We are a growers' cooperative. We run our own greenhouse machines and pay for their repairs.
We need a ride-on crop-scouting trolley: it runs on the heating pipes between the plants, lifts one scout to the top of the crop, and records pictures and climate on the way.

1. Quantity: 100 a year. Aim for 20,000 euros each, instruments included.
2. Rails: steel pipes of 51 mm at 550 mm centres. Their tops lie 20 mm above the concrete path and 150 mm above the floor of the row.
3. Size with the platform down: at most 2.6 m long, 0.9 m wide and 2.0 m high above the path. Empty mass at most 600 kg.
4. It carries 250 kg. The standing floor is at most 700 mm above the path when down and 3.5 m when up. Going up takes 30 s at most.
5. Travel speed is 1.8 m/s on the rails with the platform down.
6. The guard follows EN 280: at least 1,100 mm above the floor, openings of 550 mm at most, no lasting bend under 500 N. The scout boards from either side.
7. At full height on level rails, a 200 N sideways push at the handrail must not tip it.
8. One person takes it along the path to the next row and steers it.
9. One charge lasts 8 hours, with 3 hours of travel and 40 full lifts.
10. Cameras and climate sensors rise with the scout. Position in the row is known to 0.5 m in 100 m.
11. The air is warm and humid, with drips and leaf litter.
12. With a flat battery, someone on the ground can bring the scout down and push the trolley out.
13. Our fitters use hand tools and standard spares, and must be safe under a raised platform.

---

**What decides the design**

1. **Loads.** I take 450 kg for the empty trolley as the design estimate. Adding up the pieces gives about 520 kg, so driving loads use 520 + 250 = 770 kg, and tipping uses the lighter figure.

2. **The scout stays between the pipes.** The pipes are 275 mm from the centre line. A push of 200 N at the raised handrail gives 200 x 4.59 m = 918 N m.
   - An 800 mm floor would fit the width limit, but a scout 350 mm off centre stands outside the pipe. That leaves 450 x 9.81 x 0.275 - 250 x 9.81 x 0.075 = 1,030 N m, only just above the push.
   - I make the floor tray 413 mm wide. With the load 170 mm off centre, 1,214 + 250 x 9.81 x 0.105 = 1,470 N m hold it down.

3. **Two folds reach 3.5 m.** A single scissor stage must rise 2.8 m. Even at 75 degrees its arms would be 2.9 m long, more than the whole trolley may be. A third stage would add 85 mm to the folded stack and put the floor at 704 mm.
   - Two stages with 1,750 mm between end pins gain 1,750 x (sin 60.7° - sin 2.8°) = 1,441 mm each.
   - The inner arms nest between the outer ones, so the floor comes down to 618.5 mm.
   - The arms are S355 box, 80 x 40 x 3. They turn on 25 mm 42CrMo4 pins in dry flanged bushes, which need no grease.

4. **One ram lifts, and gravity lowers.** At the bottom the deck moves 7.7 times as fast as the ram, and this is the worst point. Load, deck and half the scissors come to about 420 kg: 420 x 9.81 x 7.7 = 32 kN.
   - A 50 mm bore gives 1,963 mm² x 18 MPa = 35 kN.
   - At 3.5 l/min the ram moves 30 mm/s, so its 677 mm take 23 s.
   - An electric screw would need a second drive for the castors and a separate way down without power. One hydraulic pack does both jobs, which serves the price.
   - The folded stack rests on polyurethane buffers with 8 mm of stroke left, so the parked ram carries nothing.
   - The relief valve alone, at 200 bar, would let the pump lift 1,963 x 20 / (7.7 x 9.81) - 170 = 350 kg. So a pressure sensor in the power pack reads the load as the deck passes 50 and 245 mm. There the deck moves 7.3 and 6.15 times as fast as the ram, and 250 kg need about 154 and 129 bar; 25 kg more add 9 and 8 bar. Above the limit the deck only goes down.

5. **One wheel for pipe and path.** The C45 wheels have a 150 mm tread for the pipe and a 190 mm flange that runs on the concrete. The 20 mm step between them matches the site, so the trolley drives straight off the rails. The 35 degree flank leaves 4.7 mm of side play. If one wheel carries 40% of 770 kg, the axle sees 3.0 kN x 57.5 mm / 1,534 mm³ = 112 MPa at its 25 mm journal. That is a static figure: fatigue at the bearing shoulder, drawn without a radius, must be worked out before release.

6. **One driven axle.** Rolling takes about 770 x 9.81 x 0.015 = 113 N. A 370 W motor gives 1.18 N m x 13 x 0.9 / 0.075 m = 184 N. A 10:1 gearbox and a 13:10 chain give 3,000 / 13 x π x 0.15 m = 109 m/min, or 1.81 m/s. Driving both axles would grip better, but needs a second chain run past batteries and castors. One driven axle costs less, but the stop is longer.

7. **Leaving the row sideways.** A separate transfer cart would be another machine to buy. Instead, four castors hang on a parallelogram that keeps the swivel axes upright. They drop 61 mm and lift the flanges 13 mm off the path. Two are fixed with their axles in line, so one person can steer. Lifting 520 kg needs about 3.2 kN plus the return springs; the 32 mm cylinder gives 14.4 kN.

8. **A guard without a wide frame.** The top rails end on the end hoops, 1,111 mm above the floor. The largest opening is 520 mm, in the gates. Gates open inward, shut by spring hinges and lock under a gravity latch. If one gate post took 500 N alone, its lower hinge holes would see 500 x 897 / 1,560 = 288 MPa against 355. The rails share that load.

9. **Instruments and metres.** Cameras and climate pod hang on two bows clamped to the near posts, so they rise with the scout. Power supply and router stay low on the chassis. A sprung 92 mm wheel counts distance, because a driven wheel slips. One pulse is 289 / 1,000 = 0.29 mm.

10. **A shift's energy.** Travel takes 113 N x 1.81 m/s / 0.65 = 315 W for 3 h, instruments about 58 W for 8 h, and the pump 60 A x 24 V for 40 lifts of 23 s: 1.8 kWh, without the brake coil and controls. Two 12 V, 118 Ah blocks hold 2.8 kWh, of which I use 80%, or 2.3 kWh.

**Cables and hoses across moving joints**

- The deck cable is tied along the arms, with a free loop at each pivot.
- The lift hose has loops of at least 50 mm radius.
- The instrument cable comes off a 4 m spring reel; the deck rises 2.9 m.
- Control box and console have foam gaskets. The steel parts made for it are painted or zinc-plated, and the pedal is stainless.

**Making 100 a year**

- Walls, trays and sheet brackets: laser-cut S235, folded where needed. No tooling of their own, so changes cost little. All laser-cut edges are broken before coating, because paint runs thin on sharp ones.
- Arms, pivot brackets, posts and rails: sawn hollow section. Hoops, bows and gate loops: bent tube.
- Pivot bosses: welded in, then bored in line and faced, because welding pulls the frames.
- Axles, wheels and pins: turned. Slide blocks: milled acetal.
- Side covers, base housing and computer box: folded aluminium, with corners rolled on the base housing.
- Camera shell: vacuum-formed ASA over one tool; it widens 3 degrees toward its back for release. An injection mould would not pay at one a trolley.
- Bumpers and bow clamps: four a trolley, so a rubber mould and investment-casting tooling pay.
- Pod, cage and camera insert: sintered PA12.
- Bought: gearmotor, chain, 6205 bearings, cylinders, power pack, castors, hinges, sensors.

**Putting it together, and getting back in**

1. Weld, machine and coat the frames.
2. Fit axles, wheels, gearmotor and chain.
3. Hang the castor carrier, its cylinder and springs.
4. Fit power pack, control box, batteries and covers.
5. Stack and pin the scissors, then the ram.
6. Pin the deck on; add tread, pedal, gates, latches and console.
7. Fit the instruments, wire, bleed and test.

For service, the ground key runs the deck fully up. Two hinged props, thrown over by hand, drop behind the slide blocks, and the deck is lowered onto them.

**Check against the brief**

1. Quantity: the processes suit 100 a year; the hours each trolley takes are still to be worked out. Price: not costed; parts and labour must be added up against 20,000 euros before release. One pump, one driven axle and untooled steelwork serve it.
2. Rails: met, with treads on pipes at 550 mm centres, 4.7 mm of play to each, and flanges 20 mm lower for the path.
3. Size: met, at 2,305 x 810 x 1,770 mm. Mass: met on paper at 450 to 520 kg; to be weighed.
4. Payload: to be proved by load test. Floor heights: met, 618.5 and 3,500 mm. Lift time: 23 s calculated; to be tested.
5. Speed: 1.81 m/s calculated; to be tested.
6. Guard height and openings: met, 1,111 and 520 mm. Boarding from either side: met, 430 mm clear at each gate. 500 N: to be tested, above all the welds at the post feet.
7. Tipping: met by calculation on level rails, 1,470 against 918 N m, or 1,296 with a scout of 80 kg, both before sway. A 2 degree lean takes about 650 N m and uses up the margin, so a tilt sensor warns the scout. At 1 degree, where 1,470 - 918 - 325 = 227 N m are left, it also blocks lifting and raised travel; rails about 10 mm out of level then stop work at height. A scout of only 80 kg takes 170 x 9.81 x (0.105 - 4.5 x sin 1°) = 44 N m off that, and the sway of the raised scissors takes more, which a push test must measure.
8. Moving along the path: to be tested; about 150 N at 3% rolling resistance.
9. Shift: 1.8 of 2.3 kWh estimated; to be tested.
10. Instruments rise with the scout: met. Position: to be tested; 20 degrees of warming alone changes the acetal wheel by 0.22 m in 100 m.
11. Damp, drips and leaf litter: to be tested, above all on the vented computer box and base housing, and on wheels and chain.
12. Rescue: one pull knob lowers the deck, another holds the brake off. The force to push the trolley out against its gearbox: to be tested.
13. Repairs: standard bearings, chain and hydraulics serve them; a trial strip-down must show that hand tools are enough. Safety under the raised deck: to be proved by a load test of the props.

Weak spots I leave open:
- Only one axle brakes, so a stop from full speed takes an estimated 2 to 4 m and can run over someone in the row. A safe stop is missed: before release the idle axle must get a spring-applied brake too, which the model doesn't have. Its torque and mount have to be worked out, on a short chain toward the near end, because the axle brace lies only 43 mm under the axle's centre. It should halve the stop, and the same pull knob must free both brakes; the stop and the force on the knob are to be tested.
- On the castors, a wheel flange or the sensor skid meets the path if the trolley rocks by about 3 degrees lengthways or 6 to 8 degrees sideways. The cooperative must tell us the slopes and steps of its paths; if they can rock it that far, the castors must lift it more than 13 mm.
- Platform height is known only at two points, and the load is measured only there; this needs settling with the certifier. Test weights must set the two pressure limits before release.

design.py (build123d, millimetres) builds the pieces and their assembly, and ends with product, the parts list, where each made piece names the folder of its shop programs. Its other words: bodies: what moves as one, the first standing still; joins: how the copies of a body hold; joints: a tree, each at 0 in the pose drawn; stops: copies that meet at the end of a range; loops: pins that close a linkage; couples: gears, screws, belts and cables; springs: their two ends; cables: drawn only; order: each copy with the way it comes from, and how far; show: about six seconds of the product at work; carries: the load of its use; yearly: how many are made in a year; spec: the ratings, loads, sizes and flows of such a product; drives: what moves each axis; tools: tool points with their payload. Part 1 of 6:

FILE: design.py
"""Ride-on crop-scouting trolley for greenhouse pipe rails: chain drive, two-stage scissor lift, transfer castors and a camera and climate kit."""
from functools import cache
from itertools import cycle
from math import asin, atan2, cos, degrees, hypot, pi, radians, sin, tan

from build123d import *


# x runs across the row, y along it (the console end is "near", at -y). Heights count from the lowest point of the wheel flanges.
RIDE = 130  # that point above the greenhouse floor
SIDES = ENDS = (-1, 1)
LEAD_IN, LID_PLAY = 1, 0.6  # a folded lid stands so far off each side of its box, before both are coated
CLEARANCE = {3: 3.4, 4: 4.5, 5: 5.5, 6: 6.6, 8: 9, 10: 11}
PITCH = {3: 0.5, 4: 0.7, 5: 0.8, 6: 1, 8: 1.25, 10: 1.5}
PILOT, PILOT_PASS = 2.8, 3.9  # holes for the 3.5 tapping screws in plastics and thin sheet
LID_SCREW_DROP, SET_SCREW_Z, DEVICE_FOOT = 11, 10, 6
PANEL_THREAD, PANEL_HOLE = 22, 22.3  # IEC 60947-5-1
RIVET_NUT, CLINCH_HOLE = (7, 12), 5.4  # M5 rivet nuts in tubes and thin plate, M4 clinch nuts in sheet

# Rails
GAUGE, PIPE_D, PIPE_WALL, PIPE_Y = 550, 51, 2.25, (-1950, 1450)
SUPPORT_Y = (-1500, -250, 1000)
TRAVEL = 600  # on the length of rail that is drawn; the trolley runs the whole row

# Chassis
WALL_X, WALL_T, WALL_Y, WALL_Z = 218, 4, 936, (40, 345)
WALL_OUT, END_Y = WALL_X + WALL_T, WALL_Y + WALL_T
WALL_WINDOWS = [((-905, -785), (75, 245)), ((-620, -505), (75, 245)), ((-345, -150), (75, 195)), ((295, 400), (75, 190)), ((490, 620), (75, 245)), ((815, 910), (125, 245))]
WALL_WAYS, WAY_Z = (-660, -225, 330, 660), 235  # grommets for the cables and hoses
FRAME_Y, WALL_RIB, FLOOR_TUBE, VENT_D = (-65, 65), (20, 50, 2.5), (50, 25, 2.5), 5  # two U-frames, under the step and the raised scissors' feet
BRACE_L, BRACE_T, BRACE_BAR = 290, 3, 30
BODY_X, BODY_Z, COVER_T, COVER_LIP, COVER_GAP = 365, (52, 260), 3, 30, 1
FINGER_HOLE, FINGER_HOLE_D = (340, 410), 20
COVER_SCREWS, BEARER = [(end * y, 277) for end in ENDS for y in (20, 200, 560, 880)], (50, 12)
NOSE_X, NOSE_Y, NOSE_TOP, NOSE_R, CAP_T = 395, 1010, 221, 12, 3
BUMPER_X, BUMPER_Z, BUMPER_T, BUMPER_SIDE, RIBS, RIB_PITCH, RIB_DEPTH = 285, 100, 10, 60, 4, 26, 3
BUMPER_SCREWS = [(-65, 0), (-25, 0)]  # from the nose's corner
CROSS_TUBE, ANCHOR_TUBE_Y = (60, 40, 3), 795
BATTERY, TERMINAL_X, TERMINAL_Y, TERMINAL_D, TERMINAL_H, BOOT = (175, 345, 265), 55, 135, 18, 20, (36, 24)  # the posts stand between the inner arms
TRAY_T, TRAY_RIM, STRAP_W, STRAP_T, STRAP_SCREW_Z, STRAP_PAD = 3, 50, 60, 3, 85, (50, 28, 8)
LINER, LINER_GAP, STOP_SCREW_Y, STOP_SETTING = (330, 36, 8), 5.5, 20, 4  # foam liners at the ends and slotted stops at the sides take blocks 2 over or under size
TRAY_Y = BATTERY[1] / 2 + LINER_GAP + TRAY_T
BATTERY_TOP = BODY_Z[0] + TRAY_T + BATTERY[2]
PATH_SENSOR, PATH_CABLE_Z, SKID_X, SKID_Z = (-342, -973), 170, -308, (8, 60)

# Rail drive
AXLE_Y, TREAD_D, FLANGE_D = 700, 150, 190
AXLE_Z, RAIL_TOP = FLANGE_D / 2, (FLANGE_D - TREAD_D) / 2
AXLE_D, JOURNAL_D, SHOULDER_X, AXLE_END = 30, 25, 210, 273
BEARING_D, BEARING_W = 52, 15  # 6205-2RS
HOUSING_D, HOUSING_FLANGE, HOUSING_T, HOUSING_SQUARE = 76, 110, 8, 66
BEARING_FLOAT, BORE_GROOVE, BORE_CLIP_T = 2, (55, 2.15), 2  # DIN 472: shim and circlip locate the near right and the far left bearing; the other two float
HUB_X, HUB_L, WHEEL_W, RIM_BORE, WASHER_T = SHOULDER_X + BEARING_W, 49, 86, 130, 5
WEB_HOLES, WEB_HOLE_D, WEB_HOLE_R = 6, 32, 44
FLANGE_X = (233, 243, 257)  # back, rim's edge and root: a 35 degree flank that leads in, with 4.7 of play to each pipe
AXLE_KEY, MOTOR_KEY = (8, 7, 28, 4), (6, 6, 25, 3.5)  # DIN 6885 A: width, height, length, depth of the seat
WHEEL_KEY_X, AXLE_TAP = 251, (10, 24, 30)  # thread, its depth, drilled depth
BEARING_FIT, HOUSING_FIT, SLIP_FIT = 0.01, 0.02, 0.04  # k5 under the bearings, H7 round them, a slip fit in wheels and sprocket
CHAIN_PITCH, ROLLER_D, TOOTH_W, LINKS, MOTOR_TEETH, AXLE_TEETH = 15.875, 10.16, 9, 34, 10, 13  # ISO 606 10B-1
CHAIN_CENTRES, CHAIN_ANGLE, SPROCKET_X, SPROCKET_L = 178.4, 26, 125, 30
MOTOR_Y, MOTOR_Z = AXLE_Y + CHAIN_CENTRES * cos(radians(CHAIN_ANGLE)), AXLE_Z + CHAIN_CENTRES * sin(radians(CHAIN_ANGLE))
GUARD, GUARD_T, GUARD_MIDDLE, GUARD_SCREWS = (86, 282, 54), 2, 87, [(108, 12), (100, 40)]  # half of the chain case; places along and off the line of centres
MOTOR_X, MOTOR_PLATE_T, MOTOR_SQUARE, MOTOR_PILOT, MOTOR_SHAFT, MOTOR_L, BRAKE_LEVER = 110, 6, 62, 50, 20, 270, 80

# Scissors
ARM_SPAN, ARM_END, ARM_BOX = 1750, 30, (40, 80, 3)
KNEE_END = 55  # the near knee pulls the outer arm toward its end
HALF_ARM, ARM_W, ARM_H = ARM_SPAN / 2, ARM_BOX[0], ARM_BOX[1]
INNER_X, OUTER_X = 95, 145  # inner faces of the arms
FOOT_Z, STAGE_RISE, DECK_RAISED = 388, 85, 3500
FOLDED = degrees(asin(STAGE_RISE / ARM_SPAN))
PIVOT_Y, HEAD_Z = HALF_ARM * cos(radians(FOLDED)), FOOT_Z + 2 * STAGE_RISE
PIN_D, PIN_PLAY, PIN_TIP, PIN_TAIL = 25, 0.08, 4, 12
BOSS_D, BOSS_HOLE, BOSS_PROUD, BOSS_TAIL, BOSS_LEAD_IN = 40, 40.25, 4, 22, 0.5  # each boss stands proud of both walls, for a 3 mm fillet all round
CROSS_PIN_D, CROSS_PIN_Z, CROSS_PIN_LEAN = 8, -12, 22  # ISO 8752, through the pin and the tail of its boss; it leans where the punch must pass a beam or a boss
BUSH_D, BUSH_L, BUSH_FLANGE, BUSH_LIP, BUSH_FIT = 28, 16.5, 35, 1.5, 0.06  # ISO 3547
THRUST_WASHER_T, PIN_GROOVE, PIN_CLIP_T = 2, (23.9, 1.3), 1.2  # DIN 988 and DIN 471: they hold the outer arms on
END_PLAY = 0.5  # on each side of an outer arm; the bosses are faced to 0.1 across each frame after welding
BUSH_BOSS_Z, BUSH_BOSS_L = OUTER_X - INNER_X - BOSS_PROUD, ARM_W + 2 * BOSS_PROUD
PIN_GROOVE_Z = BUSH_BOSS_Z + BUSH_BOSS_L + BUSH_LIP + THRUST_WASHER_T + END_PLAY
KEEPER, KEEPER_T, KEEPER_HOLES = (60, 22), 5, [(-20, -20), (20, -20)]
KEEPER_EDGE = -KEEPER_HOLES[0][1] - KEEPER[1] / 2
BAND_T, BAND_REACH, BAND_LAP, BAND_R, BAND_HOLE = 4, 84, 80, 8, 58
BRACKET_L, BRACKET_EDGE = 105, 26
PAD_D, PAD_HOLE, PAD_H, PAD_Y, STAGE_PAD_H, STAGE_PAD_Y = 30, 10, 17.5, -842, 5, 850  # the folded stack stands on a column of buffers at each corner
SLIDE, SLIDE_R, SLIDE_CHAMFER, SLIDE_PLAY, TRACK, TRACK_Y = (80, 48, 19), 4, 1.5, 0.5, (20, 10), (-90, 927)
TRACK_Z, UPPER_TRACK_Y = (FOOT_Z - SLIDE[1] / 2 - TRACK[1], FOOT_Z + SLIDE[1] / 2 + SLIDE_PLAY), (-70, TRACK_Y[1])
PIN_RELIEF = (44, 6)  # in the tracks and guides, beside the folded centre pivots
PROP_Y, PROP_H, PROP_T, PROP_DIP, PROP_SLOT, PROP_SLOT_Y = 505, 36, 8, 20, 9.5, (322, 513)
PROP_Z, PROP_GRIP = TRACK_Z[1] + TRACK[1] + PROP_H / 2, WALL_T + PROP_T + 0.6
RAM_FOOT, RAM_HEAD = (-495, -125), (455, 20)  # pins of the lift cylinder in their frames
LUG_X, LUG_T, LUG_H, LUG_GAP, LUG_FORK, DROP_T = 16, 12, 64, 70, 40, 8
LIFT_BORE, LIFT_BARREL_D, LIFT_ROD_D, LIFT_BARREL, LIFT_PORT, LIFT_ELBOW = 50, 60, 35, (75, 875), 90, 30
LIFT_SPARE = 8  # stroke that is left when the stack lies on its buffers, so the parked cylinder carries nothing
TIE_D, TIE_WALL, TIE_Y, THRUST_WALL = 48.3, 3.2, 795, 5

# Transfer castors
ROCKER_Y, ROCKER_Z, ROCKER_L, ROCKER_WALL = (-400, 440), 216, 432, 7
CRANK_R, CRANK_UP, CRANK_SWING, LEVER_R, LINK_T = 108, 24, 52, 90, 10
CARRIER_X, CARRIER_H, LINK_GAP = 180, 40, 0.5
CRANK_X = CARRIER_X + LINK_T + LINK_GAP
CRANK_PIN_Y = [y - CRANK_R * cos(radians(CRANK_UP)) for y in ROCKER_Y]
CRANK_PIN_Z = ROCKER_Z - CRANK_R * sin(radians(CRANK_UP))
CLEVIS_D, CLEVIS_GRIP = 16, 21
LEVER_PIN_Y, LEVER_PIN_Z = ROCKER_Y[1] + LEVER_R * sin(radians(CRANK_SWING / 2)), ROCKER_Z + LEVER_R * cos(radians(CRANK_SWING / 2))
JACK_BARREL, JACK_PISTON, JACK_PORT = (44, 190), (58, 83), 62
JACK_CLOSED, JACK_STROKE = 250, 2 * LEVER_R * sin(radians(CRANK_SWING / 2))
JACK_Y = LEVER_PIN_Y + JACK_CLOSED
CASTOR_X, CASTOR_Y, CASTOR_H, CASTOR_WHEEL, CASTOR_TRAIL, CASTOR_HOLES = 148, (-595, 450), 104, (80, 36), 25, (60, 80)
CASTOR_PLATE = (2 * (CARRIER_X + LINK_T), 110, 10)
CASTOR_Z = CRANK_PIN_Z - CARRIER_H / 2
SPRING_FIXED, SPRING_MOVING, SPRING_GROOVE, SPRING_POST_D, POST_NECK, ANCHOR_NECK = (-490, 325), (-180, CRANK_PIN_Z), (WALL_X - CARRIER_X - LINK_T) / 2, 14, 10, 6
RETURN_SPRING, ANCHOR_GROOVE = (24, 3.5), 15

# Hydraulics and electrics
PACK_AT, PACK_SCREWS = (230, 150), [(-41, 50), (41, 50)]
CONTROL_AT, CONTROL, CONTROL_T = (50, 152), (420, 170, 80), 2
CONTROL_SCREWS, CONTROL_LID_SCREWS = (370, 120), (-160, 160)
GASKET_W, GASKET_T, GASKET_GAP = 8, 3, 2  # closed-cell EPDM, squeezed by a third
MOTOR_BOARD, MOTOR_BOARD_AT, PANEL_BOARD, CLIMATE_BOARD, BOARD_T, BOARD_EDGE, STANDOFF, STANDOFF_D = (170, 110), (65, 0), (130, 60), (70, 40), 1.6, 5, 10, 4.2
MOTOR_PLUGS = {"plus": (-65, -44), "minus": (-65, -20), "motor A": (40, -25), "motor B": (56, -25), "brake": (79, 28), "coil": (-72, 14), "control": (-72, 28),
               "tilt": (-66, 44), "deck": (-44, 44), "path": (-18, 44), "castor": (14, 44), "lift": (28, 44), "stop": (45, 44), "valves": (66.5, 44), "gap": (-2, 41), "ground": (-54, 34)}
CONTACTOR_AT, FUSE_AT, TILT_AT, DEVICE_SCREWS = (-75, -35), (-135, 15), (-70, 32), [(-18, 0), (18, 0)]
CONTROL_GLANDS, GLAND_THREAD, GLAND_HOLE, PLUG_HOLE = (-60, -30, 0, 30, 60), 16, 16.5, 30
LIFT_SENSOR, LIFT_CABLE, CASTOR_SENSOR, SENSOR_THREAD = (-120, 396), (-120, 320), (-470, 190), 18  # the lift sensor loses the lower outer arm when the deck is 50 up
GAP_SENSOR, GAP_CABLE = (-620, 378), (-620, 318)  # it sees that arm once the arms have closed to 125, with the deck 245 up
SENSOR_L, SENSOR_FACES = 40, (OUTER_X + ARM_W + 4, CRANK_X + LINK_T + 4, OUTER_X + ARM_W + 4)
HOSE_D, DECK_CABLE_D, REEL_CABLE_D, LOOM_D, POST_TIES = 13, 8, 12, 22, (830, 1330)
OUTER_TIES, INNER_TIES = (-700, -220, 300, 780), (-660, -170, 170, 660)
CLIP_W, CLIP_T, CLIP_REACH, STUD_L, STUD_FLANGE, STUD_T = 15, 2, 10, 12, 13, 1  # DIN 3016 clips on M5 weld studs; the reach is from the stud to what they hold
HOSE_X, HOSE_ARM, HOSE_POST, HOSE_BRACKET = 65, (-230, (38, 181)), (-200, 100), (40, 4)  # the hose loops between cylinder and inner arm, clear of the scissors' jaws
HOSE_POST_X = HOSE_X + HOSE_D / 2 + CLIP_T + STUD_T
WALL_CLIPS, FOOT_CLIP, ARM_CLIP_Y, LOOM_CLIPS, BAND_CLIP = [(-160, 242), (-450, 242)], (-655, 250), -600, [(y, 305) for y in (260, 440, 620)], (-60, -20)
REAR_SWITCHES = {"isolator": (-70, 295), "stop": (70, 295), "charging": (0, 295), "lowering": (160, 295), "lift": (-125, 295), "reset": (-175, 295), "brake": (35, 255)}

# Deck and guard
DECK_X, DECK_Z, DECK_T, TOE_BOARD, GATE_SILL = 206.5, 612, 2.5, 157, 107
POST, POST_X, POST_Y, POST_Z = (35, 35, 2.5), 189, 945, (552, 1584)
POST_IN, POST_OUT, DECK_Y = POST_X - POST[0] / 2, POST_X + POST[0] / 2, POST_Y - POST[0] / 2
END_BEAM, END_BEAM_Z, SIDE_BEAM = (30, 60, 2.5), 587, (20, 30, 2.5)
TREAD, TREAD_SCREWS = (338, 1700, 4), [(x, y) for x in (-75, 75) for y in (-790, 0, 790)]
FLOOR_Z = DECK_Z + DECK_T + TREAD[2]
RAISED = degrees(asin((STAGE_RISE + (DECK_RAISED - FLOOR_Z) / 2) / ARM_SPAN))
GUIDE_SCREW_Y, GUIDE_LIP, DECK_CABLE = (-50, 260, 570, 880), 17, (-60, -895)
GUIDE_Y = sum(GUIDE_SCREW_Y) / len(GUIDE_SCREW_Y)
HOOP_D, HOOP_WALL, HOOP_R, HOOP_TOP, POST_CAP = 30, 2, 60, 1770, (40, POST[1], 4)
RAIL_D, RAIL_WALL, RAIL_X, RAIL_Z = 30, (1.5, 2), 186, (1170, 1715)  # middle and top rail; EN 280: 1100 or more above the floor, with gaps of 550 at most
COPE_D, COPE_DEPTH, COPE_OFF = HOOP_D + 1, 7, 1  # the top rail's notch for the hoop, set off toward the inside of its bend
BAR_D, BAR_WALL, BAR_L, BAR_Z = 32, 2, 330, 1120
GATE_POST, GATE_POST_Y, GATE_TOP, STILE_BOTTOM, GATE_GAP, GATE_TIP = (30, 30, 2), 250, RAIL_Z[1] + 25, 665, 5, 102  # 430 clear beside the open gate and 118 beside the shut one
GATE_FOOT_Z, GATE_WALL, GATE_RAIL, GATE_RAIL_HOLE, GATE_RAIL_IN = 690, 1.5, (20, 1.5), 20.25, 9
HINGE_OFF, HINGE_Z, HINGE_H, HINGE_T, HINGE_SCREW_Z, GATE_STOP_T = 8, (850, RAIL_Z[1] - 80), 100, 3, (-32, 32), 3
HINGE_X, HINGE_Y = RAIL_X - GATE_POST[0] / 2 - HINGE_OFF, -GATE_POST_Y + (GATE_POST[0] + GATE_GAP) / 2
STILE_Y = -GATE_POST_Y + GATE_POST[0] + GATE_GAP
PACKER_W, PACKER_Z, PACKER_T = 36, (10, 100), DECK_X - DECK_T - RAIL_X - GATE_POST[0] / 2
LATCH_L, LATCH_Z, LATCH_T, LATCH_SWING, LATCH_PIN_D, LATCH_STOP_R = 212, (18, 38), 4, 70, 8, 30  # from its pivot in the post, level with the top rail
LATCH_W, CHEEK_T, LATCH_HEEL, LATCH_HOLES = GATE_POST[0] + 2 * LID_PLAY, 3, -30, [(0, 0), (0, -LATCH_STOP_R)]
HOOK_T, HOOK_BITE, HOOK_RAMP, HOOK_PLAY, HOOK_LEG, LATCH_GRIP = 6, 4, 35, 1, 12, 38  # the barb reaches 4 below the middle of the gate's top rail
STAY_Z, STAY_W, STAY_SCREW_X = 1304, 30, (-28, 0, 28)  # the screws wait for an accessory
CRUSH_TUBE, CRUSH_HOLE = (12, 1.5), 12.2
PEDAL_Y, PEDAL, PEDAL_T, TREADLE_TOP, PEDAL_SWING = -640, (90, 150, 38), 2, 56, 6
PEDAL_PIVOT, PEDAL_STOP, PEDAL_PIN_D, PEDAL_SPRING_Y, PEDAL_SENSOR_Y, PEDAL_SCREWS = (55, 26), (-62, 26), 8, -40, -10, [(-26, 25), (26, 25)]
TREADLE_W, PEDAL_SPRING = PEDAL[0] + 1 + 2 * PEDAL_T, (20, 2)
PEDAL_SPRING_FREE, PEDAL_SPRING_COILS = 66, 8  # 3 N/mm: 29 N at the toe to start, 51 N after 13.6
HOOD, HOOD_Y, HOOD_FOOT = (170, 120, 140), -25, 26
HOOD_SCREWS = [(side * (HOOD[0] / 2 + 15), HOOD_Y + end * 40) for side in SIDES for end in ENDS]
PEDAL_GRIP = TREADLE_W + 0.5

# Console
NAME_PLATE_H, NAME_PLATE_T = 96, 3
CONSOLE, CONSOLE_T, CONSOLE_SCREWS = (328, 110, 102), 2, [(-10, 17), (35, 17)]  # its width lets the panel lift out between the top rails
CONSOLE_Y = -POST_Y + NAME_PLATE_T / 2 + CONSOLE[1] / 2
STOP_AT, LAMP_AT, BUZZER_AT, KNOB_AT, GAUGE_AT = (-122, -18), (-62, -25), (-6, -25), (82, -20), (132, -20)
KEYS_AT = [(x, 28) for x in (-115, -75, -35, 5, 45)]  # reset, up, down, direction, castors
SOCKET_AT = (14, -22)
PANEL_BOARD_AT, PANEL_PLUGS, PANEL_ROW = (-85, 0), {"socket": (32, -21), "lamp": (-15, -23)}, [(52 - 13 * k, 15) for k in range(9)]
SCREEN, SCREEN_AT, SCREEN_TILT, SCREEN_BASE_Z, SCREEN_ARM_T, VESA = (120, 190, 26), (-118, -725, 1566), 55, 1512, 4, 75
JUNCTION, JUNCTION_AT, JUNCTION_BRACKET_Z = (72, 60, 186), (-122, -865, 1136), (-70, 70)
JUNCTION_GLAND_X, JUNCTION_GLAND_Z, JUNCTION_GLAND_L, JUNCTION_LID = -5, (-52, -5, 42), 20, 14

# Scouting kit: bows, camera, pod and computer box
BOW_D, BOW_WALL, BOW_X, BOW_Y, BOW_R, BOW_END, BOW_Z = 42.4, 3.2, 244, -1180, 75, -990, (706, 1420)
BOW_SCREW_X, SADDLE_SEAT, CAMERA_SADDLE = (-84, 84), 30, (12, 36)
CLAMP_D, CLAMP_T, CLAMP_SOCKET, CLAMP_BOLT_Z = 50, 12, 35, 41
CLAMP_BORE, SOCKET_SCREW = BOW_D + 0.6, [(BOW_END + POST_Y - CLAMP_SOCKET / 2, 0)]
CAMERA_W, CAMERA_WAIST, CAMERA_Z, CAMERA_BACK, CAMERA_EDGE, CAMERA_FRONT, SHELL = 315, 292, (-89, 159), 58, -30, -88, 3
FORMED_WALL, FORMED_DRAFT, FORMED_R, CAMERA_CORNER = 2.5, 3, 7.5, 9  # the shell widens toward its back and has round edges
TRIM_GAP, GLUE_LINE = 0.5, 0.1  # the back seats on the screw blocks, clear of the shell's trimmed rim
CAMERA_FLARE = (CAMERA_BACK - CAMERA_EDGE) * tan(radians(FORMED_DRAFT))
CAMERA_R = ((CAMERA_W / 2) ** 2 + (CAMERA_EDGE - CAMERA_FRONT) ** 2) / (2 * (CAMERA_EDGE - CAMERA_FRONT))
OVAL_Z, OVAL_BOSS, OVAL, OVAL_T, OVAL_SEAT, LENS_COLLAR = 40, (224, 100), (204, 88), 4.5, -96.5, 3
LENSES = {"fisheye": (-20, 60), "crop": (95, 44)}  # height and diameter
CAMERA_SCREWS, SHELL_BLOCK, CAMERA_WAY_Z = [(x, z) for x in (-150, 150) for z in (58, 132)], (12, 20), 100
HORN, HORN_R, HORN_LEAN, HORN_Z, HORN_LEG = (16, 1.5), 100, 50, (452, 525), 250  # the thick cable's curve: heights of its mouth and its knee
HORN_FOOT, HORN_SCREWS, HORN_NOTCH, HORN_BUSH = (44, 50, 5), [(0, -17), (0, 17)], 28, (19, (-4, 10))
HORN_Y = CAMERA_BACK - HORN_FOOT[2] - HORN[0] / 2
CAMERA_PLATE_Y, CAMERA_FOOT_Y, CAMERA_PLATE_SCREWS = -32, -58, [(x, z) for x in (-62, 62) for z in (-40, 115)]
POD_PLAN = [(102, 35), (-102, 35), (-102, -28), (-46, -105), (46, -105), (102, -28)]
POD_PEAK, POD_EAVE, POD_RIM, POD_RIM_T, POD_EYE_D = (20, -45, 66), 16, (1, -25), 5, 20
CAGE_PLAN, CAGE_FLOOR, CAGE_SLOT, CAGE_PITCH = [(70, 20), (-70, 20), (-70, -48), (-38, -92), (38, -92), (70, -48)], -50, 3.5, 8
POD_SCREWS, CLIMATE_BOARD_AT = [(-60, 27.5), (60, 27.5), (-84, -33), (84, -33)], (0, -56, -40)
CLIMATE_PLUG, CLIMATE_ROW = (-30, -1), [(x, 14) for x in (-6, -18, 18, 6)]
CASE, CASE_T, CASE_Z, CASE_LID = (308, 150, 300), 1.5, 644, 22
CASE_BAR, CASE_BAR_Z, COMPUTER_SCREW_X = (25, 4), (765, 890), (-80, 80)
CASE_Y, CASE_CABLES = -DECK_Y - CASE_BAR[1], [(-115, 228), (-130, 200)]
COMPUTER, COMPUTER_FIXINGS = (200, 150, 70), tuple((x, z - sum(CASE_BAR_Z) / 2) for x in COMPUTER_SCREW_X for z in CASE_BAR_Z)

# Scouting kit: base housing and its mount
SPACER_T, MOUNT_T = 10, 8
MOUNT_OUTLINE = [(235, 85), (290, 85), (361, 152), (361, 215), (280, 215), (280, 255), (235, 255)]
MOUNT_SCREWS, MOUNT_SPARE = [(346, 198), (346, 170), (298, 198)], (298, 122)
MOUNT_BAR, MOUNT_BAR_L, MOUNT_SLEEVE, SLEEVE_X, SET_BOLT_X, STOP_BOLT_X = (30, 30, 3), 780, (40, 40, 4), 322, 374, 300
SLEEVE_WINDOW, WINDOW_SCREW_X = (22, 26), -382
BASE_X, BASE_DEPTH, BASE_Z, BASE_R, BASE_T = 280, 240, (49, 423), 94, 2
BASE_Y, BASE_WALL_TOP, KIT_CABLE = -NOSE_Y - SPACER_T - MOUNT_T, BASE_Z[1] - 2 * BASE_T, (0, 130)
BROW_Z, SEAM_X, STRIP_T = (363, 406), 164, 6
FACE_SCREW_X, FACE_SCREW_Z = 155, (127, 206, 285)
DISC_D, DISC_Z, DISC_PROUD, DISC_FLANGE, DISC_T, DISC_SCREW_R, DISC_SCREWS = 222, 205, 3, 256, 8, 118, 5
BASE_BOLT_X, BASE_BOLT_Z, BOLT_SLEEVE_D, BOLT_SLEEVE_BORE, BOLT_POCKET, BOLT_SEAT = 263, (112, 222), 26, 9, 16, 172
BROW_SCREWS = [(-258, 92), (258, 92)]  # they only plug two spare holes
LID_RIM, VENT_HOOD, VENT_HOOD_Y, LID_SCREW_X = 14, (490, 84, 16), -48, (-200, 200)
REEL_CABLE, ANTENNA_AT, ANTENNA_T = (-226, BOW_Y + HORN_Y - BASE_Y), (308, -95, 403), 3
FAIRLEAD_BORE, FAIRLEAD_FLANGE, FAIRLEAD_Z = 14, 27, (-9, 4)
REEL_AT, CONVERTER_AT, ROUTER_AT = (-125, 285), (-110, 105), (110, 300)
CONVERTER, ROUTER = (150, 80, 40), (110, 90, 32)
ODOMETER_D, ODOMETER_W, ODOMETER_X, ODOMETER_Y, ODOMETER_SHAFT = 92, 75, 217, -206, 12
ODOMETER_Z, ENCODER_FLAT, ENCODER_D, ENCODER_L, ENCODER_PILOT = RAIL_TOP + ODOMETER_D / 2, 5.5, 50, 47, 30
FEELER_L, FEELER_TAIL, FEELER_T, FEELER_X, FEELER_STOP, FEELER_SWING, FEELER_SPRING = 120, 45, 8, 202, 30, 5, 100
FEELER_GRIP, FEELER_WASHER_T = 10, 1.2  # shoulder and washer leave end play to the thickest coated plate
FEELER_Y, ENCODER_SCREW_R, FEELER_FOOT_SCREWS = ODOMETER_Y + FEELER_L, 20, [(-24, 15), (-24, 85)]


# ---------------------------------------------------------------- sketches and features
CUT, KEEP = Mode.SUBTRACT, Mode.INTERSECT
X, Y, Z = Vector(1, 0, 0), Vector(0, 1, 0), Vector(0, 0, 1)


def both(half):
    return (-half, half)


def corners(width, height, centre=(0, 0)):
    return [(centre[0] + u, centre[1] + v) for u in both(width / 2) for v in both(height / 2)]


def ring(radius, count, start=90, centre=(0, 0)):
    return [(centre[0] + radius * cos(a), centre[1] + radius * sin(a)) for a in (radians(start + k * 360 / count) for k in range(count))]


def shifted(points, by):
    return [(u + by[0], v + by[1]) for u, v in points]


def board_holes(size, centre=(0, 0)):
    """At the corners, and halfway along a long board."""
    return corners(size[0] - 2 * BOARD_EDGE, size[1] - 2 * BOARD_EDGE, centre) + shifted([(0, v) for v in both(size[1] / 2 - BOARD_EDGE) if size[0] > 100], centre)


def oblong(u, v, radius=0):
    """A rectangle between two pairs of limits."""
    with BuildSketch() as sketch:
        with Locations((sum(u) / 2, sum(v) / 2)):
            Rectangle(abs(u[1] - u[0]), abs(v[1] - v[0]))
        if radius:
            fillet(sketch.vertices(), radius)
    return sketch.sketch


def outline(points, radius=0, inset=0):
    with BuildSketch() as sketch:
        with BuildLine():
            Polyline(*points, close=True)
        make_face()
        if inset:
            offset(amount=-inset, kind=Kind.INTERSECTION)
        if radius:
            fillet(sketch.vertices(), radius)
    return sketch.sketch


def circles(centres, diameter):
    with BuildSketch() as sketch:
        with Locations(*centres):
            Circle(diameter / 2)
    return sketch.sketch


def hexagon(across_flats):
    with BuildSketch() as sketch:
        RegularPolygon(across_flats / 2, 6, major_radius=False)
    return sketch.sketch


def oval(centre, length, width, angle=90):
    with BuildSketch() as sketch:
        with Locations(centre):
            SlotOverall(length, width, rotation=angle)
    return sketch.sketch


def lever_outline(length, big, small):
    """Two round ends of these radii, joined by their tangents."""
    lean = asin((big - small) / length)
    u, v = sin(lean), cos(lean)
    with BuildSketch() as sketch:
        with BuildLine():
            ThreePointArc((big * u, big * v), (-big, 0), (big * u, -big * v))
            ThreePointArc((length + small * u, -small * v), (length + small, 0), (length + small * u, small * v))
            for side in SIDES:
                Line((big * u, side * big * v), (length + small * u, side * small * v))
        make_face()
    return sketch.sketch


def box_radius(wall):
    return 1.6 * wall


def box_section(width, height, wall):
    """EN 10219 hollow section."""
    with BuildSketch() as sketch:
        RectangleRounded(width, height, box_radius(wall))
        RectangleRounded(width - 2 * wall, height - 2 * wall, box_radius(wall) - wall, mode=CUT)
    return sketch.sketch


def tube_section(diameter, wall):
    with BuildSketch() as sketch:
        Circle(diameter / 2)
        Circle(diameter / 2 - wall, mode=CUT)
    return sketch.sketch


def folded(points, thickness, radius=None):
    """Section of folded sheet: the points run along one face, and the metal lies on their left."""
    face, radius = [Vector(p) for p in points], radius or thickness
    lefts = [Z.cross(b - a).normalized() for a, b in zip(face, face[1:])]
    mitres = [lefts[0], *[(a + b) / (1 + a.dot(b)) for a, b in zip(lefts, lefts[1:])], lefts[-1]]
    back = [p + m * thickness for p, m in zip(face, mitres)]
    with BuildSketch() as sketch:
        Polygon(*face, *back[::-1], align=None)
        for k in range(1, len(face) - 1):
            outer, inner = (face[k], back[k]) if lefts[k - 1].cross(lefts[k]).Z > 0 else (back[k], face[k])
            fillet(sketch.vertices().sort_by_distance(inner)[0], radius)
            fillet(sketch.vertices().sort_by_distance(outer)[0], radius + thickness)
    return sketch.sketch


def across_axis(axis):
    return Plane.YZ if axis.X else Plane.XZ if axis.Y else Plane.XY


def pad(axis, sketch, span, mode=Mode.ADD):
    """Extrudes a sketch between two stations of an axis. Its coordinates are (y, z) along X, (x, z) along Y, (x, y) along Z."""
    extrude(Pos(axis * min(span)) * (across_axis(axis) * sketch), abs(span[1] - span[0]), dir=axis, mode=mode)


def drafted(axis, sketch, span, taper):
    """Like pad, but narrowing from the first station to the second."""
    extrude(Pos(axis * span[0]) * (across_axis(axis) * sketch), abs(span[1] - span[0]), dir=(axis * (span[1] - span[0])).normalized(), taper=taper)


def bosses(axis, centres, diameter, span):
    pad(axis, circles(centres, diameter), span)


def holes(axis, centres, diameter, span=both(2500)):
    pad(axis, circles(centres, diameter), span, CUT)


def turned(points, mode=Mode.ADD):
    """Revolves (radius, z) points about Z."""
    revolve(Plane.XZ * outline(points), Axis.Z, mode=mode)


def stepped(*steps, start=0):
    """A shaft along Z from (diameter, length) steps."""
    for diameter, length in steps:
        bosses(Z, MIDDLE, diameter, (start, start + length))
        start += length


def lead_in(piece, size=LEAD_IN, ends=(0, -1)):
    """Chamfers the round edges at the ends of a turned piece."""
    levels = piece.edges().filter_by(GeomType.CIRCLE).group_by(Axis.Z)
    chamfer([edge for end in ends for edge in levels[end]], size)


def pan(width, depth, rims, thickness):
    """Sheet on z = 0 with its four edges folded up; rims: their heights at -x, +x, -y, +y."""
    for axis, half, other, (first, last) in ((Y, width / 2, depth / 2, rims[:2]), (X, depth / 2, width / 2, rims[2:])):
        pad(axis, folded([(-half, first), (-half, 0), (half, 0), (half, last)], thickness), both(other - 2 * thickness))


def tight_pan(width, depth, rim, thickness):
    """A pan whose rims meet at the corners. These and their reliefs are welded shut; no bead is drawn"""
    pan(width, depth, [rim] * 4, thickness)
    for axis, half, other in ((X, width / 2, depth / 2), (Y, depth / 2, width / 2)):
        for side in SIDES:
            pad(axis, oblong(both(other - thickness - 0.2), (3 * thickness, rim)), (side * half, side * (half - thickness)))


def gasket(width, depth):
    """Stuck in a lid, and drawn into the rim that squeezes it."""
    with BuildPart() as frame:
        pad(Z, oblong(both(width / 2), both(depth / 2), 2), (-GASKET_T, 0))
        pad(Z, oblong(both(width / 2 - GASKET_W), both(depth / 2 - GASKET_W), 2), (-GASKET_T, 0), CUT)
    return frame.part


def keyseat(diameter, key, z):
    width, _, length, depth = key
    pad(X, oval((0, z), length, width), (diameter / 2 - depth, diameter), CUT)


def keyway_top(diameter, key):
    return diameter / 2 - key[3] + key[1] + 0.3


def keyway(diameter, key):
    pad(Z, oblong((0, keyway_top(diameter, key)), both(key[0] / 2)), both(200), CUT)


MIDDLE = [(0, 0)]


# ---------------------------------------------------------------- places
def at(x=0, y=0, z=0, rx=0, ry=0, rz=0):
    """A place on the trolley."""
    return Location((x, y, z + RIDE), (rx, ry, rz))


def facing(way, x=0, y=0, z=0, across=None):
    """Turns a piece's z the given way: a screw's head, a pin's length."""
    return Plane((x, y, z), x_dir=across or (Y if abs(way.X) > 0.99 else X), z_dir=way).location


def spot(place, x=0, y=0, z=0):
    return [round(v, 3) for v in (place * Pos(x, y, z)).position]


def aimed(start, end):
    """Lays a piece's y from one point toward another in the same upright plane."""
    return Location(start, (degrees(atan2(end[2] - start[2], end[1] - start[1])), 0, 0))


TROLLEY = at()
LOWER_INNER, LOWER_OUTER = at(z=FOOT_Z + STAGE_RISE / 2, rx=-FOLDED), at(z=FOOT_Z + STAGE_RISE / 2, rx=FOLDED)
UPPER_INNER, UPPER_OUTER = at(z=HEAD_Z - STAGE_RISE / 2, rx=-FOLDED), at(z=HEAD_Z - STAGE_RISE / 2, rx=FOLDED)


def lift_length(angle):
    """Pin to pin of the lift cylinder, with the arms at this angle."""
    foot = Vector(HALF_ARM + RAM_FOOT[0], RAM_FOOT[1]).rotate(Axis.Z, -angle)
    head = Vector(HALF_ARM + RAM_HEAD[0], RAM_HEAD[1]).rotate(Axis.Z, angle)
    return (head - foot).length


LIFT_CLOSED, LIFT_STROKE = lift_length(FOLDED), lift_length(RAISED) - lift_length(FOLDED)


# ---------------------------------------------------------------- chassis
GUARD_HOLES = [tuple(Vector(AXLE_Y, AXLE_Z) + Vector(along, side * off).rotate(Axis.Z, CHAIN_ANGLE))[:2] for side in SIDES for along, off in GUARD_SCREWS]


@cache
def make_frame_wall():
    top, step = TRACK_Z[1] + TRACK[1] + 4, LIFT_SENSOR[0] - 10
    with BuildPart() as wall:
        pad(X, outline([(-WALL_Y, WALL_Z[0]), (WALL_Y, WALL_Z[0]), (WALL_Y, top), (step, top), (step - 80, WALL_Z[1]), (-WALL_Y, WALL_Z[1])]), both(WALL_T / 2))
        pad(X, outline([(PROP_Y + y, PROP_Z + z) for y, z in ((-70, -30), (70, -30), (22, 22), (-22, 22))], 8), both(WALL_T / 2))
        holes(X, [(PROP_Y, PROP_Z)], CLEVIS_D + 0.2)
        pad(X, outline(shifted([(-45, -45), (45, -45), (20, 22), (-20, 22)], GAP_SENSOR), 8), both(WALL_T / 2))
        pad(X, outline([(AXLE_Y + y, WALL_Z[0] + z) for y, z in ((-80, 15), (-45, -20), (45, -20), (80, 15))], 8), both(WALL_T / 2))  # closes the chain case's lowest corner
        for window in WALL_WINDOWS:
            pad(X, oblong(*window, 25), both(WALL_T), CUT)
        for y in both(AXLE_Y):
            holes(X, [(y, AXLE_Z)], HOUSING_D + 0.4)
            holes(X, corners(HOUSING_SQUARE, HOUSING_SQUARE, (y, AXLE_Z)), CLEARANCE[8])
        for y in ROCKER_Y:
            holes(X, [(y, ROCKER_Z)], PIN_D + 0.2)
            holes(X, shifted(KEEPER_HOLES, (y, ROCKER_Z)), RIVET_NUT[0])
        holes(X, COVER_SCREWS, RIVET_NUT[0])
        holes(X, corners(*CONTROL_SCREWS, CONTROL_AT), 4)
        holes(X, [(y, WAY_Z) for y in WALL_WAYS], PLUG_HOLE)
        holes(X, GUARD_HOLES, PILOT_PASS)
        holes(X, [SPRING_FIXED], POST_NECK + 0.4)
        holes(X, shifted(PACK_SCREWS, PACK_AT), CLEARANCE[10])
        holes(X, [LIFT_SENSOR, CASTOR_SENSOR, GAP_SENSOR], SENSOR_THREAD)
        holes(X, [LIFT_CABLE, GAP_CABLE], GLAND_HOLE)
    return wall.part


@cache
def make_wall_rib():
    """Props the track and backs the wall: four stand on the battery tray, and one leads the far axle's side thrust into the cross tube."""
    with BuildPart() as rib:
        pad(Z, box_section(*WALL_RIB), (BODY_Z[0] + TRAY_T, TRACK_Z[0]))
        holes(X, [(0, BODY_Z[0] + 30)], VENT_D, (-WALL_RIB[0], 0))
    return rib.part


@cache
def make_floor_tube():
    """Joins two wall ribs under the battery tray."""
    with BuildPart() as tube:
        pad(X, box_section(*FLOOR_TUBE), both(WALL_X))
    return tube.part


@cache
def make_axle_brace():
    """A flat truss under the near bearings, which leads their side thrust into the end plate and both walls."""
    x, y = WALL_X - BRACE_BAR / 2, (BRACE_BAR / 2, BRACE_L - BRACE_BAR / 2)
    with BuildPart() as brace:
        pad(Z, oblong(both(WALL_X), (0, BRACE_L)), (-BRACE_T, 0))
        for field in [[(0, y[0]), (x, y[1]), (-x, y[1])], *[[(0, y[0]), (side * x, y[0]), (side * x, y[1])][::side] for side in SIDES]]:
            pad(Z, outline(field, 10, BRACE_BAR / 2), both(BRACE_T), CUT)
    return brace.part


@cache
def make_end_plate():
    shoulder, edge, low = BODY_Z[1] - COVER_T, BODY_X - COVER_T - 2, NOSE_TOP - CAP_T
    half = [(NOSE_X, BODY_Z[0]), (NOSE_X, low), (edge, low), (edge, shoulder), (WALL_OUT, shoulder), (WALL_OUT, WALL_Z[1])]
    with BuildPart() as plate:
        pad(Y, outline(half + [(-x, z) for x, z in half[::-1]]), (-WALL_T, 0))
        holes(Y, REAR_SWITCHES.values(), PANEL_HOLE)
        holes(Y, [(x, PATH_CABLE_Z) for x in both(PATH_SENSOR[0])], GLAND_HOLE)  # cable ways
        pad(Y, oblong((-190, 80), (85, 195), 25), both(WALL_T), CUT)  # hand hole
    return plate.part


@cache
def make_nose():
    depth = NOSE_Y - END_Y
    with BuildPart() as nose:
        pad(Z, folded([(NOSE_X, 0), (NOSE_X, depth), (-NOSE_X, depth), (-NOSE_X, 0)], WALL_T, NOSE_R - WALL_T), (BODY_Z[0], NOSE_TOP - CAP_T))
        holes(Y, [(side * (NOSE_X + x), BUMPER_Z + z) for side in SIDES for x, z in BUMPER_SCREWS], CLEARANCE[6])
        holes(Y, [(side * x, z) for side in SIDES for x, z in MOUNT_SCREWS], CLEARANCE[8])
        holes(Y, [KIT_CABLE], GLAND_HOLE)
    return nose.part


@cache
def make_nose_cap():
    with BuildPart() as cap:
        pad(Z, oblong(both(NOSE_X), (0, NOSE_Y - END_Y)), (0, CAP_T))
        fillet(cap.edges().filter_by(Axis.Z).group_by(Axis.Y)[-1], NOSE_R)
    return cap.part


@cache
def make_bumper():
    """Ribbed rubber that wraps a corner of the nose."""
    half = RIBS * RIB_PITCH / 2
    back, face = BUMPER_T - RIB_DEPTH, BUMPER_T
    ribs = [(y, k * RIB_PITCH - half + z) for k in range(RIBS) for y, z in ((back, 0), (face, 5), (face, RIB_PITCH - 5))]
    with BuildPart() as bumper:
        with BuildLine() as path:
            FilletPolyline((BUMPER_X - NOSE_X, 0), (0, 0), (0, -BUMPER_SIDE), radius=NOSE_R)
        sweep(Plane.YZ.offset(BUMPER_X - NOSE_X) * outline([(0, -half), *ribs, (back, half), (0, half)]), path.line)
        holes(Y, BUMPER_SCREWS, CLEARANCE[6])
        holes(Y, BUMPER_SCREWS, 13, (BUMPER_T / 2, BUMPER_T))
    return bumper.part


def side_cover(end):
    """Half the length of a side; its tab lies on the end plate."""
    width = BODY_X - WALL_OUT
    with BuildPart() as cover:
        pad(Y, folded([(width - 20, BODY_Z[0]), (width, BODY_Z[0]), (width, BODY_Z[1]), (COVER_T, BODY_Z[1]), (COVER_T, BODY_Z[1] + COVER_LIP)], COVER_T), (end * COVER_GAP / 2, end * (WALL_Y - COVER_GAP)))
        pad(Z, oblong((8, width - 8), (end * COVER_GAP, end * END_Y)), (BODY_Z[1] - COVER_T, BODY_Z[1]))
        holes(X, COVER_SCREWS, CLEARANCE[5])
        holes(Z, [(FINGER_HOLE[0] - WALL_OUT, end * FINGER_HOLE[1])], FINGER_HOLE_D)
    return cover.part


@cache
def make_left_hand_cover():
    return side_cover(-1)


@cache
def make_right_hand_cover():
    return side_cover(1)


@cache
def make_cover_bearer():
    """Carries the end of a cover, where the rider steps up to the gate."""
    with BuildPart() as bearer:
        pad(X, oblong(both(BEARER[0] / 2), (-BEARER[1], 0)), (WALL_OUT, BODY_X - 3 * COVER_T))
    return bearer.part


@cache
def make_cross_tube():
    with BuildPart() as tube:
        pad(X, box_section(*CROSS_TUBE), both(WALL_X))
    return tube.part

def flat_bar(span):
    with BuildPart() as bar:
        pad(Y, oblong(both(TRACK[0] / 2), (0, TRACK[1])), span)
    return bar.part


@cache
def make_track_bar():
    return flat_bar(TRACK_Y)


@cache
def make_upper_track_bar():
    """Covers the slide block over its whole run. The service prop drops through a slot along the wall, which is at x = 0."""
    with BuildPart() as bar:
        pad(Z, oblong((-TRACK[0], 0), UPPER_TRACK_Y), both(TRACK[1] / 2))
        pad(Z, oblong(both(PROP_SLOT), PROP_SLOT_Y, 3), both(TRACK[1]), CUT)
        pad(Z, Pos(X=-TRACK[0]) * oblong(both(PIN_RELIEF[1]), both(PIN_RELIEF[0] / 2), 3), both(TRACK[1]), CUT)
    return bar.part


@cache
def make_service_prop():
    """Lies on the track. Thrown over once the ground key has run the deck fully up, it drops in behind the slide block, which is then lowered onto it."""
    half, dip = PROP_H / 2, radians(PROP_DIP)
    toe = (PROP_Z - TRACK_Z[0] - TRACK[1] - half * cos(dip)) / sin(dip)
    with BuildPart() as prop:
        pad(X, outline([(0, -half), (toe - PROP_H * tan(dip), -half), (toe, half), (0, half)]), both(PROP_T / 2))
        bosses(X, MIDDLE, PROP_H, both(PROP_T / 2))
        holes(X, MIDDLE, CLEVIS_D + 0.3)
    return prop.part


STOP_X = BATTERY[0] + TRACK[0] / 2
STOP_SCREWS = corners(2 * STOP_X, 2 * STOP_SCREW_Y)


@cache
def make_battery_tray():
    with BuildPart() as tray:
        pad(X, folded([(-TRAY_Y, TRAY_RIM), (-TRAY_Y, 0), (TRAY_Y, 0), (TRAY_Y, TRAY_RIM)], TRAY_T), both(CARRIER_X - 8))
        pad(Z, oblong(both(WALL_X), both(TRAY_Y - 2 * TRAY_T)), (0, TRAY_T))
        holes(Z, [(x, 0) for x in both(BATTERY[0] / 2)], 70)
        for screw in STOP_SCREWS:
            pad(Z, oval(screw, CLEARANCE[8] + 2 * STOP_SETTING, CLEARANCE[8], 0), both(TRAY_T), CUT)
    return tray.part


@cache
def make_strap_pad():
    with BuildPart() as plate:
        pad(Z, oblong(both(STRAP_PAD[0] / 2), both(STRAP_PAD[1] / 2), 4), (0, STRAP_PAD[2]))
        holes(Z, MIDDLE, 6)
    return plate.part


@cache
def make_battery_stop():
    with BuildPart() as stop:
        add(flat_bar(both(FRAME_Y[1] - WALL_RIB[1] / 2 - 5)))
        holes(Z, [(0, y) for y in both(STOP_SCREW_Y)], 8)
    return stop.part


@cache
def make_battery_liner():
    """Closed-cell foam, stuck on a rim of the tray and drawn into the batteries that squeeze it."""
    with BuildPart() as liner:
        pad(Z, oblong(both(LINER[0] / 2), both(LINER[1] / 2), 3), (0, LINER[2]))
    return liner.part


@cache
def make_battery_strap():
    y, top, foot = TRAY_Y + STRAP_PAD[2] + STRAP_T, TRAY_T + BATTERY[2] + STRAP_T, 18
    with BuildPart() as strap:
        pad(X, folded([(y, foot), (y, top), (-y, top), (-y, foot)], STRAP_T), both(STRAP_W / 2))
        pad(Y, oval((0, STRAP_SCREW_Z - BODY_Z[0]), 13, CLEARANCE[6]), both(y), CUT)  # slots to set it down on the batteries
    return strap.part


@cache
def make_sensor_skid():
    """Carries the path sensor, and guards it with its leg."""
    leg, heel = SKID_X - PATH_SENSOR[0], NOSE_R - NOSE_X - PATH_SENSOR[0]
    with BuildPart() as skid:
        pad(Y, folded([(leg, SKID_Z[0]), (leg, SKID_Z[1]), (heel, SKID_Z[1])], WALL_T), both((NOSE_Y - WALL_T - END_Y) / 2))
        fillet(skid.edges().filter_by(Axis.X).group_by(Axis.Z)[0], 18)
        holes(Z, MIDDLE, 30)
    return skid.part


# ---------------------------------------------------------------- rail drive
@cache
def make_axle():
    seat, stub, (size, tapped, drilled) = JOURNAL_D + BEARING_FIT, JOURNAL_D - SLIP_FIT, AXLE_TAP
    with BuildPart() as axle:
        stepped((stub, AXLE_END - HUB_X), (seat, BEARING_W), (AXLE_D - SLIP_FIT, 2 * SHOULDER_X), (seat, BEARING_W), (stub, AXLE_END - HUB_X), start=-AXLE_END)
        lead_in(axle)
        for end in ENDS:
            holes(Z, MIDDLE, size, (end * AXLE_END, end * (AXLE_END - tapped)))
            holes(Z, MIDDLE, size - PITCH[size], (end * AXLE_END, end * (AXLE_END - drilled)))
        for z in (*both(WHEEL_KEY_X), SPROCKET_X + SPROCKET_L / 2):
            keyseat(JOURNAL_D if abs(z) > HUB_X else AXLE_D, AXLE_KEY, z)
    return axle.part


def wheel_blank():
    """The tread runs on the pipe; the flange guides inside it, and runs on the concrete path."""
    bore, tread, flange, rim = JOURNAL_D / 2, TREAD_D / 2, FLANGE_D / 2, RIM_BORE / 2
    back, edge, root = [x - HUB_X for x in FLANGE_X]
    with BuildPart() as wheel:
        turned([(bore, 0), (17, 0), (17, back), (flange - LEAD_IN, back), (flange, back + LEAD_IN), (flange, edge), (tread, root), (tread, WHEEL_W), (rim, WHEEL_W), (rim, HUB_L), (bore, HUB_L)])
        lead_in(wheel)
        keyway(JOURNAL_D, AXLE_KEY)
    return wheel.part


@cache
def make_rail_wheel():
    with BuildPart() as wheel:
        add(wheel_blank())
        holes(Z, ring(WEB_HOLE_R, WEB_HOLES), WEB_HOLE_D)
    return wheel.part


@cache
def make_wheel_washer():
    with BuildPart() as washer:
        stepped((42, WASHER_T))
        holes(Z, MIDDLE, CLEARANCE[10])
    return washer.part


@cache
def make_bearing_housing():
    floor, groove = SHOULDER_X - BEARING_FLOAT - WALL_OUT, HUB_X - WALL_OUT
    with BuildPart() as housing:
        stepped((HOUSING_D, 4 - floor), (HOUSING_FLANGE, HOUSING_T), start=floor - 4)
        holes(Z, MIDDLE, BEARING_D + HOUSING_FIT, (floor, HOUSING_T))
        holes(Z, MIDDLE, BORE_GROOVE[0], (groove, groove + BORE_GROOVE[1]))
        holes(Z, MIDDLE, BEARING_D - 6)
        lead_in(housing, 0.5)
        holes(Z, corners(HOUSING_SQUARE, HOUSING_SQUARE), 8)
    return housing.part


@cache
def make_motor_plate():
    with BuildPart() as plate:
        pad(X, oblong((ANCHOR_TUBE_Y - MOTOR_Y, WALL_Y - MOTOR_Y), (-60, LEVER_PIN_Z - CROSS_TUBE[1] / 2 - MOTOR_Z)), (0, MOTOR_PLATE_T))
        for centre, width in [((0, 0), MOTOR_PILOT + 0.4), *[(c, CLEARANCE[8]) for c in corners(MOTOR_SQUARE, MOTOR_SQUARE)]]:
            pad(X, oval(centre, width + 6, width, CHAIN_ANGLE), (0, MOTOR_PLATE_T), CUT)  # slots that tension the chain
    return plate.part


def chain_case(side):
    """Half of the case, split on the line of centres. Its rim on this side lies on the frame wall."""
    width, length, height = GUARD
    with BuildPart() as case:
        pan(width, length, [height - 0.5] * 4, GUARD_T)
        for along, diameter in ((0, 60), (CHAIN_CENTRES, 48)):
            holes(X, [(along - GUARD_MIDDLE, height)], diameter, (0, -side * width))
        pad(Z, oblong((side * (width / 2 - 2 * GUARD_T), side * width), (-length, 60 - GUARD_MIDDLE)), (0, height), CUT)  # clears the bearing housing
        holes(X, [(along - GUARD_MIDDLE, height - off) for along, off in GUARD_SCREWS], PILOT, (0, side * width))
    return case.part


@cache
def make_lower_chain_case():
    return chain_case(1)


@cache
def make_upper_chain_case():
    return chain_case(-1)


# ---------------------------------------------------------------- scissors
ARM_PINS = [(y, 0) for y in (-HALF_ARM, 0, HALF_ARM)]


def scissor_arm(far_end, pads):
    """Its ends stay open, deburred: they drain."""
    with BuildPart() as arm:
        pad(Y, box_section(*ARM_BOX), (-HALF_ARM - ARM_END, HALF_ARM + far_end))
        holes(X, ARM_PINS, BOSS_HOLE)
        holes(Z, [(0, y) for y in pads], PAD_HOLE, (0, ARM_H))
    return arm.part


@cache
def make_outer_arm():
    return scissor_arm(KNEE_END, [STAGE_PAD_Y])


@cache
def make_inner_arm():
    return scissor_arm(ARM_END, both(STAGE_PAD_Y))


@cache
def make_pivot_bracket():
    """Stands on the chassis and hangs under the deck, at the pinned end of the stack."""
    with BuildPart() as bracket:
        pad(Y, Pos(0, BRACKET_EDGE - ARM_H / 2) * box_section(*ARM_BOX), both(BRACKET_L / 2))
        holes(X, MIDDLE, BOSS_HOLE)
        holes(Z, [(0, PAD_Y + PIVOT_Y)], PAD_HOLE, (0, ARM_H))
    return bracket.part


def welded_boss(span, bore):
    with BuildPart() as boss:
        bosses(Z, MIDDLE, BOSS_D, span)
        holes(Z, MIDDLE, bore)
        chamfer(boss.edges().filter_by(GeomType.CIRCLE).group_by(SortBy.RADIUS)[0], BOSS_LEAD_IN)
    return boss.part


@cache
def make_pin_boss():
    with BuildPart() as boss:
        add(welded_boss((-BOSS_TAIL, BUSH_BOSS_Z - BUSH_LIP - END_PLAY), PIN_D))
        holes(X, [(0, CROSS_PIN_Z)], CROSS_PIN_D)
    return boss.part


@cache
def make_bush_boss():
    return welded_boss((0, BUSH_BOSS_L), BUSH_D)


def slide_stub(arm_x, guide_x):
    with BuildPart() as stub:
        stepped((BOSS_D, guide_x - SLIDE[2] - 2 * SLIDE_PLAY - arm_x + BOSS_PROUD), (PIN_D - PIN_PLAY, SLIDE[2] - 1), start=-BOSS_PROUD)
        lead_in(stub, 0.5)
    return stub.part


@cache
def make_lower_stub():
    return slide_stub(INNER_X, WALL_X)


@cache
def make_upper_stub():
    return slide_stub(OUTER_X, DECK_X)


@cache
def make_slide_block():
    with BuildPart() as block:
        pad(Z, oblong(both(SLIDE[0] / 2), both(SLIDE[1] / 2), SLIDE_R), (-SLIDE[2], 0))
        chamfer(block.edges().group_by(Axis.Z)[-1], SLIDE_CHAMFER)
        holes(Z, MIDDLE, PIN_D)
    return block.part


def kept_pin(grip):
    """A pin with a slot in its tail for the keeper plate."""
    with BuildPart() as pin:
        stepped((PIN_D - PIN_PLAY, PIN_TAIL + grip), start=-PIN_TAIL)
        lead_in(pin)
        pad(Z, oblong((KEEPER_EDGE, PIN_D), both(PIN_D)), (-KEEPER_T - 0.1, 0.1), CUT)
    return pin.part


def pivot_pin_blank():
    with BuildPart() as pin:
        bosses(Z, MIDDLE, PIN_D - PIN_PLAY, (-BOSS_TAIL, PIN_GROOVE_Z + PIN_TIP))
        lead_in(pin)
        pad(Z, tube_section(PIN_D, (PIN_D - PIN_GROOVE[0]) / 2), (PIN_GROOVE_Z, PIN_GROOVE_Z + PIN_GROOVE[1]), CUT)
    return pin.part


@cache
def make_pivot_pin():
    with BuildPart() as pin:
        add(pivot_pin_blank())
        holes(X, [(0, CROSS_PIN_Z)], CROSS_PIN_D)
    return pin.part


@cache
def make_cylinder_pin():
    return kept_pin(2 * (LUG_X + LUG_T) + 2)


@cache
def make_rocker_shaft():
    return kept_pin(2 * WALL_OUT + 4)


@cache
def make_keeper():
    with BuildPart() as keeper:
        pad(Z, oblong((KEEPER_EDGE, KEEPER_EDGE + KEEPER[1]), both(KEEPER[0] / 2), 3), (-KEEPER_T, 0))
        holes(Z, [(-z, y) for y, z in KEEPER_HOLES], CLEARANCE[5])
    return keeper.part


@cache
def make_scissor_band():
    """Ties the outer arms together round the knee, and guards it."""
    x = OUTER_X + ARM_W + BAND_T
    with BuildPart() as band:
        pad(Z, folded([(x, -BAND_LAP), (x, BAND_REACH), (-x, BAND_REACH), (-x, -BAND_LAP)], BAND_T, BAND_R), both(ARM_H / 2))
        holes(X, MIDDLE, BAND_HOLE)  # room to weld the boss
    return band.part


@cache
def make_arm_tie():
    with BuildPart() as tie:
        pad(X, tube_section(TIE_D, TIE_WALL), both(INNER_X))
    return tie.part


@cache
def make_drop_plate():
    """Hangs the thrust beam under the arm, and doubles the arm where the cylinder bends it most."""
    y, z = RAM_FOOT[0] - LUG_GAP - ARM_H / 2, RAM_FOOT[1] - ARM_W / 2 - 10
    with BuildPart() as plate:
        pad(X, outline([(y - 55, z), (y + 55, z), (y + 190, -30), (y + 350, -30), (y + 350, 28), (y - 150, 28), (y - 150, -30)], 8), both(DROP_T / 2))
    return plate.part


def thrust_beam(half):
    with BuildPart() as beam:
        pad(X, box_section(ARM_H, ARM_W, THRUST_WALL), both(half))
    return beam.part


@cache
def make_lower_thrust_beam():
    return thrust_beam(INNER_X - DROP_T)


@cache
def make_upper_thrust_beam():
    return thrust_beam(OUTER_X)


@cache
def make_cylinder_lug():
    with BuildPart() as lug:
        pad(X, oblong((-LUG_H / 2, LUG_GAP + LUG_FORK), both(LUG_H / 2), 5), both(LUG_T / 2))
        pad(X, oblong((LUG_GAP, LUG_GAP + ARM_H), both(ARM_W / 2 + 0.2), 6), both(LUG_T), CUT)
        holes(X, MIDDLE, PIN_D)
        holes(X, KEEPER_HOLES, 5)
    return lug.part


HOSE_ARM_STUDS = [(OUTER_X + ARM_W / 2, y) for y in both(HOSE_BRACKET[0] / 4)]


@cache
def make_hose_arm():
    """Carries the hose under the inner arm, far from where the arms cross."""
    with BuildPart() as arm:
        pad(Z, oblong(HOSE_ARM[1], both(HOSE_BRACKET[0] / 2), 5), (-HOSE_BRACKET[1], 0))
        holes(Z, HOSE_ARM_STUDS, CLEARANCE[5])
    return arm.part


@cache
def make_hose_post():
    """Holds the hose between its loop round the centre pivot and its loop to the cylinder."""
    with BuildPart() as post:
        pad(Y, folded([(HOSE_POST_X, HOSE_POST[1] + 10), (HOSE_POST_X, 0), (INNER_X, 0)], HOSE_BRACKET[1]), both(HOSE_BRACKET[0] / 2))
        fillet(post.edges().filter_by(Axis.X).group_by(Axis.Z)[-1], 5)
    return post.part
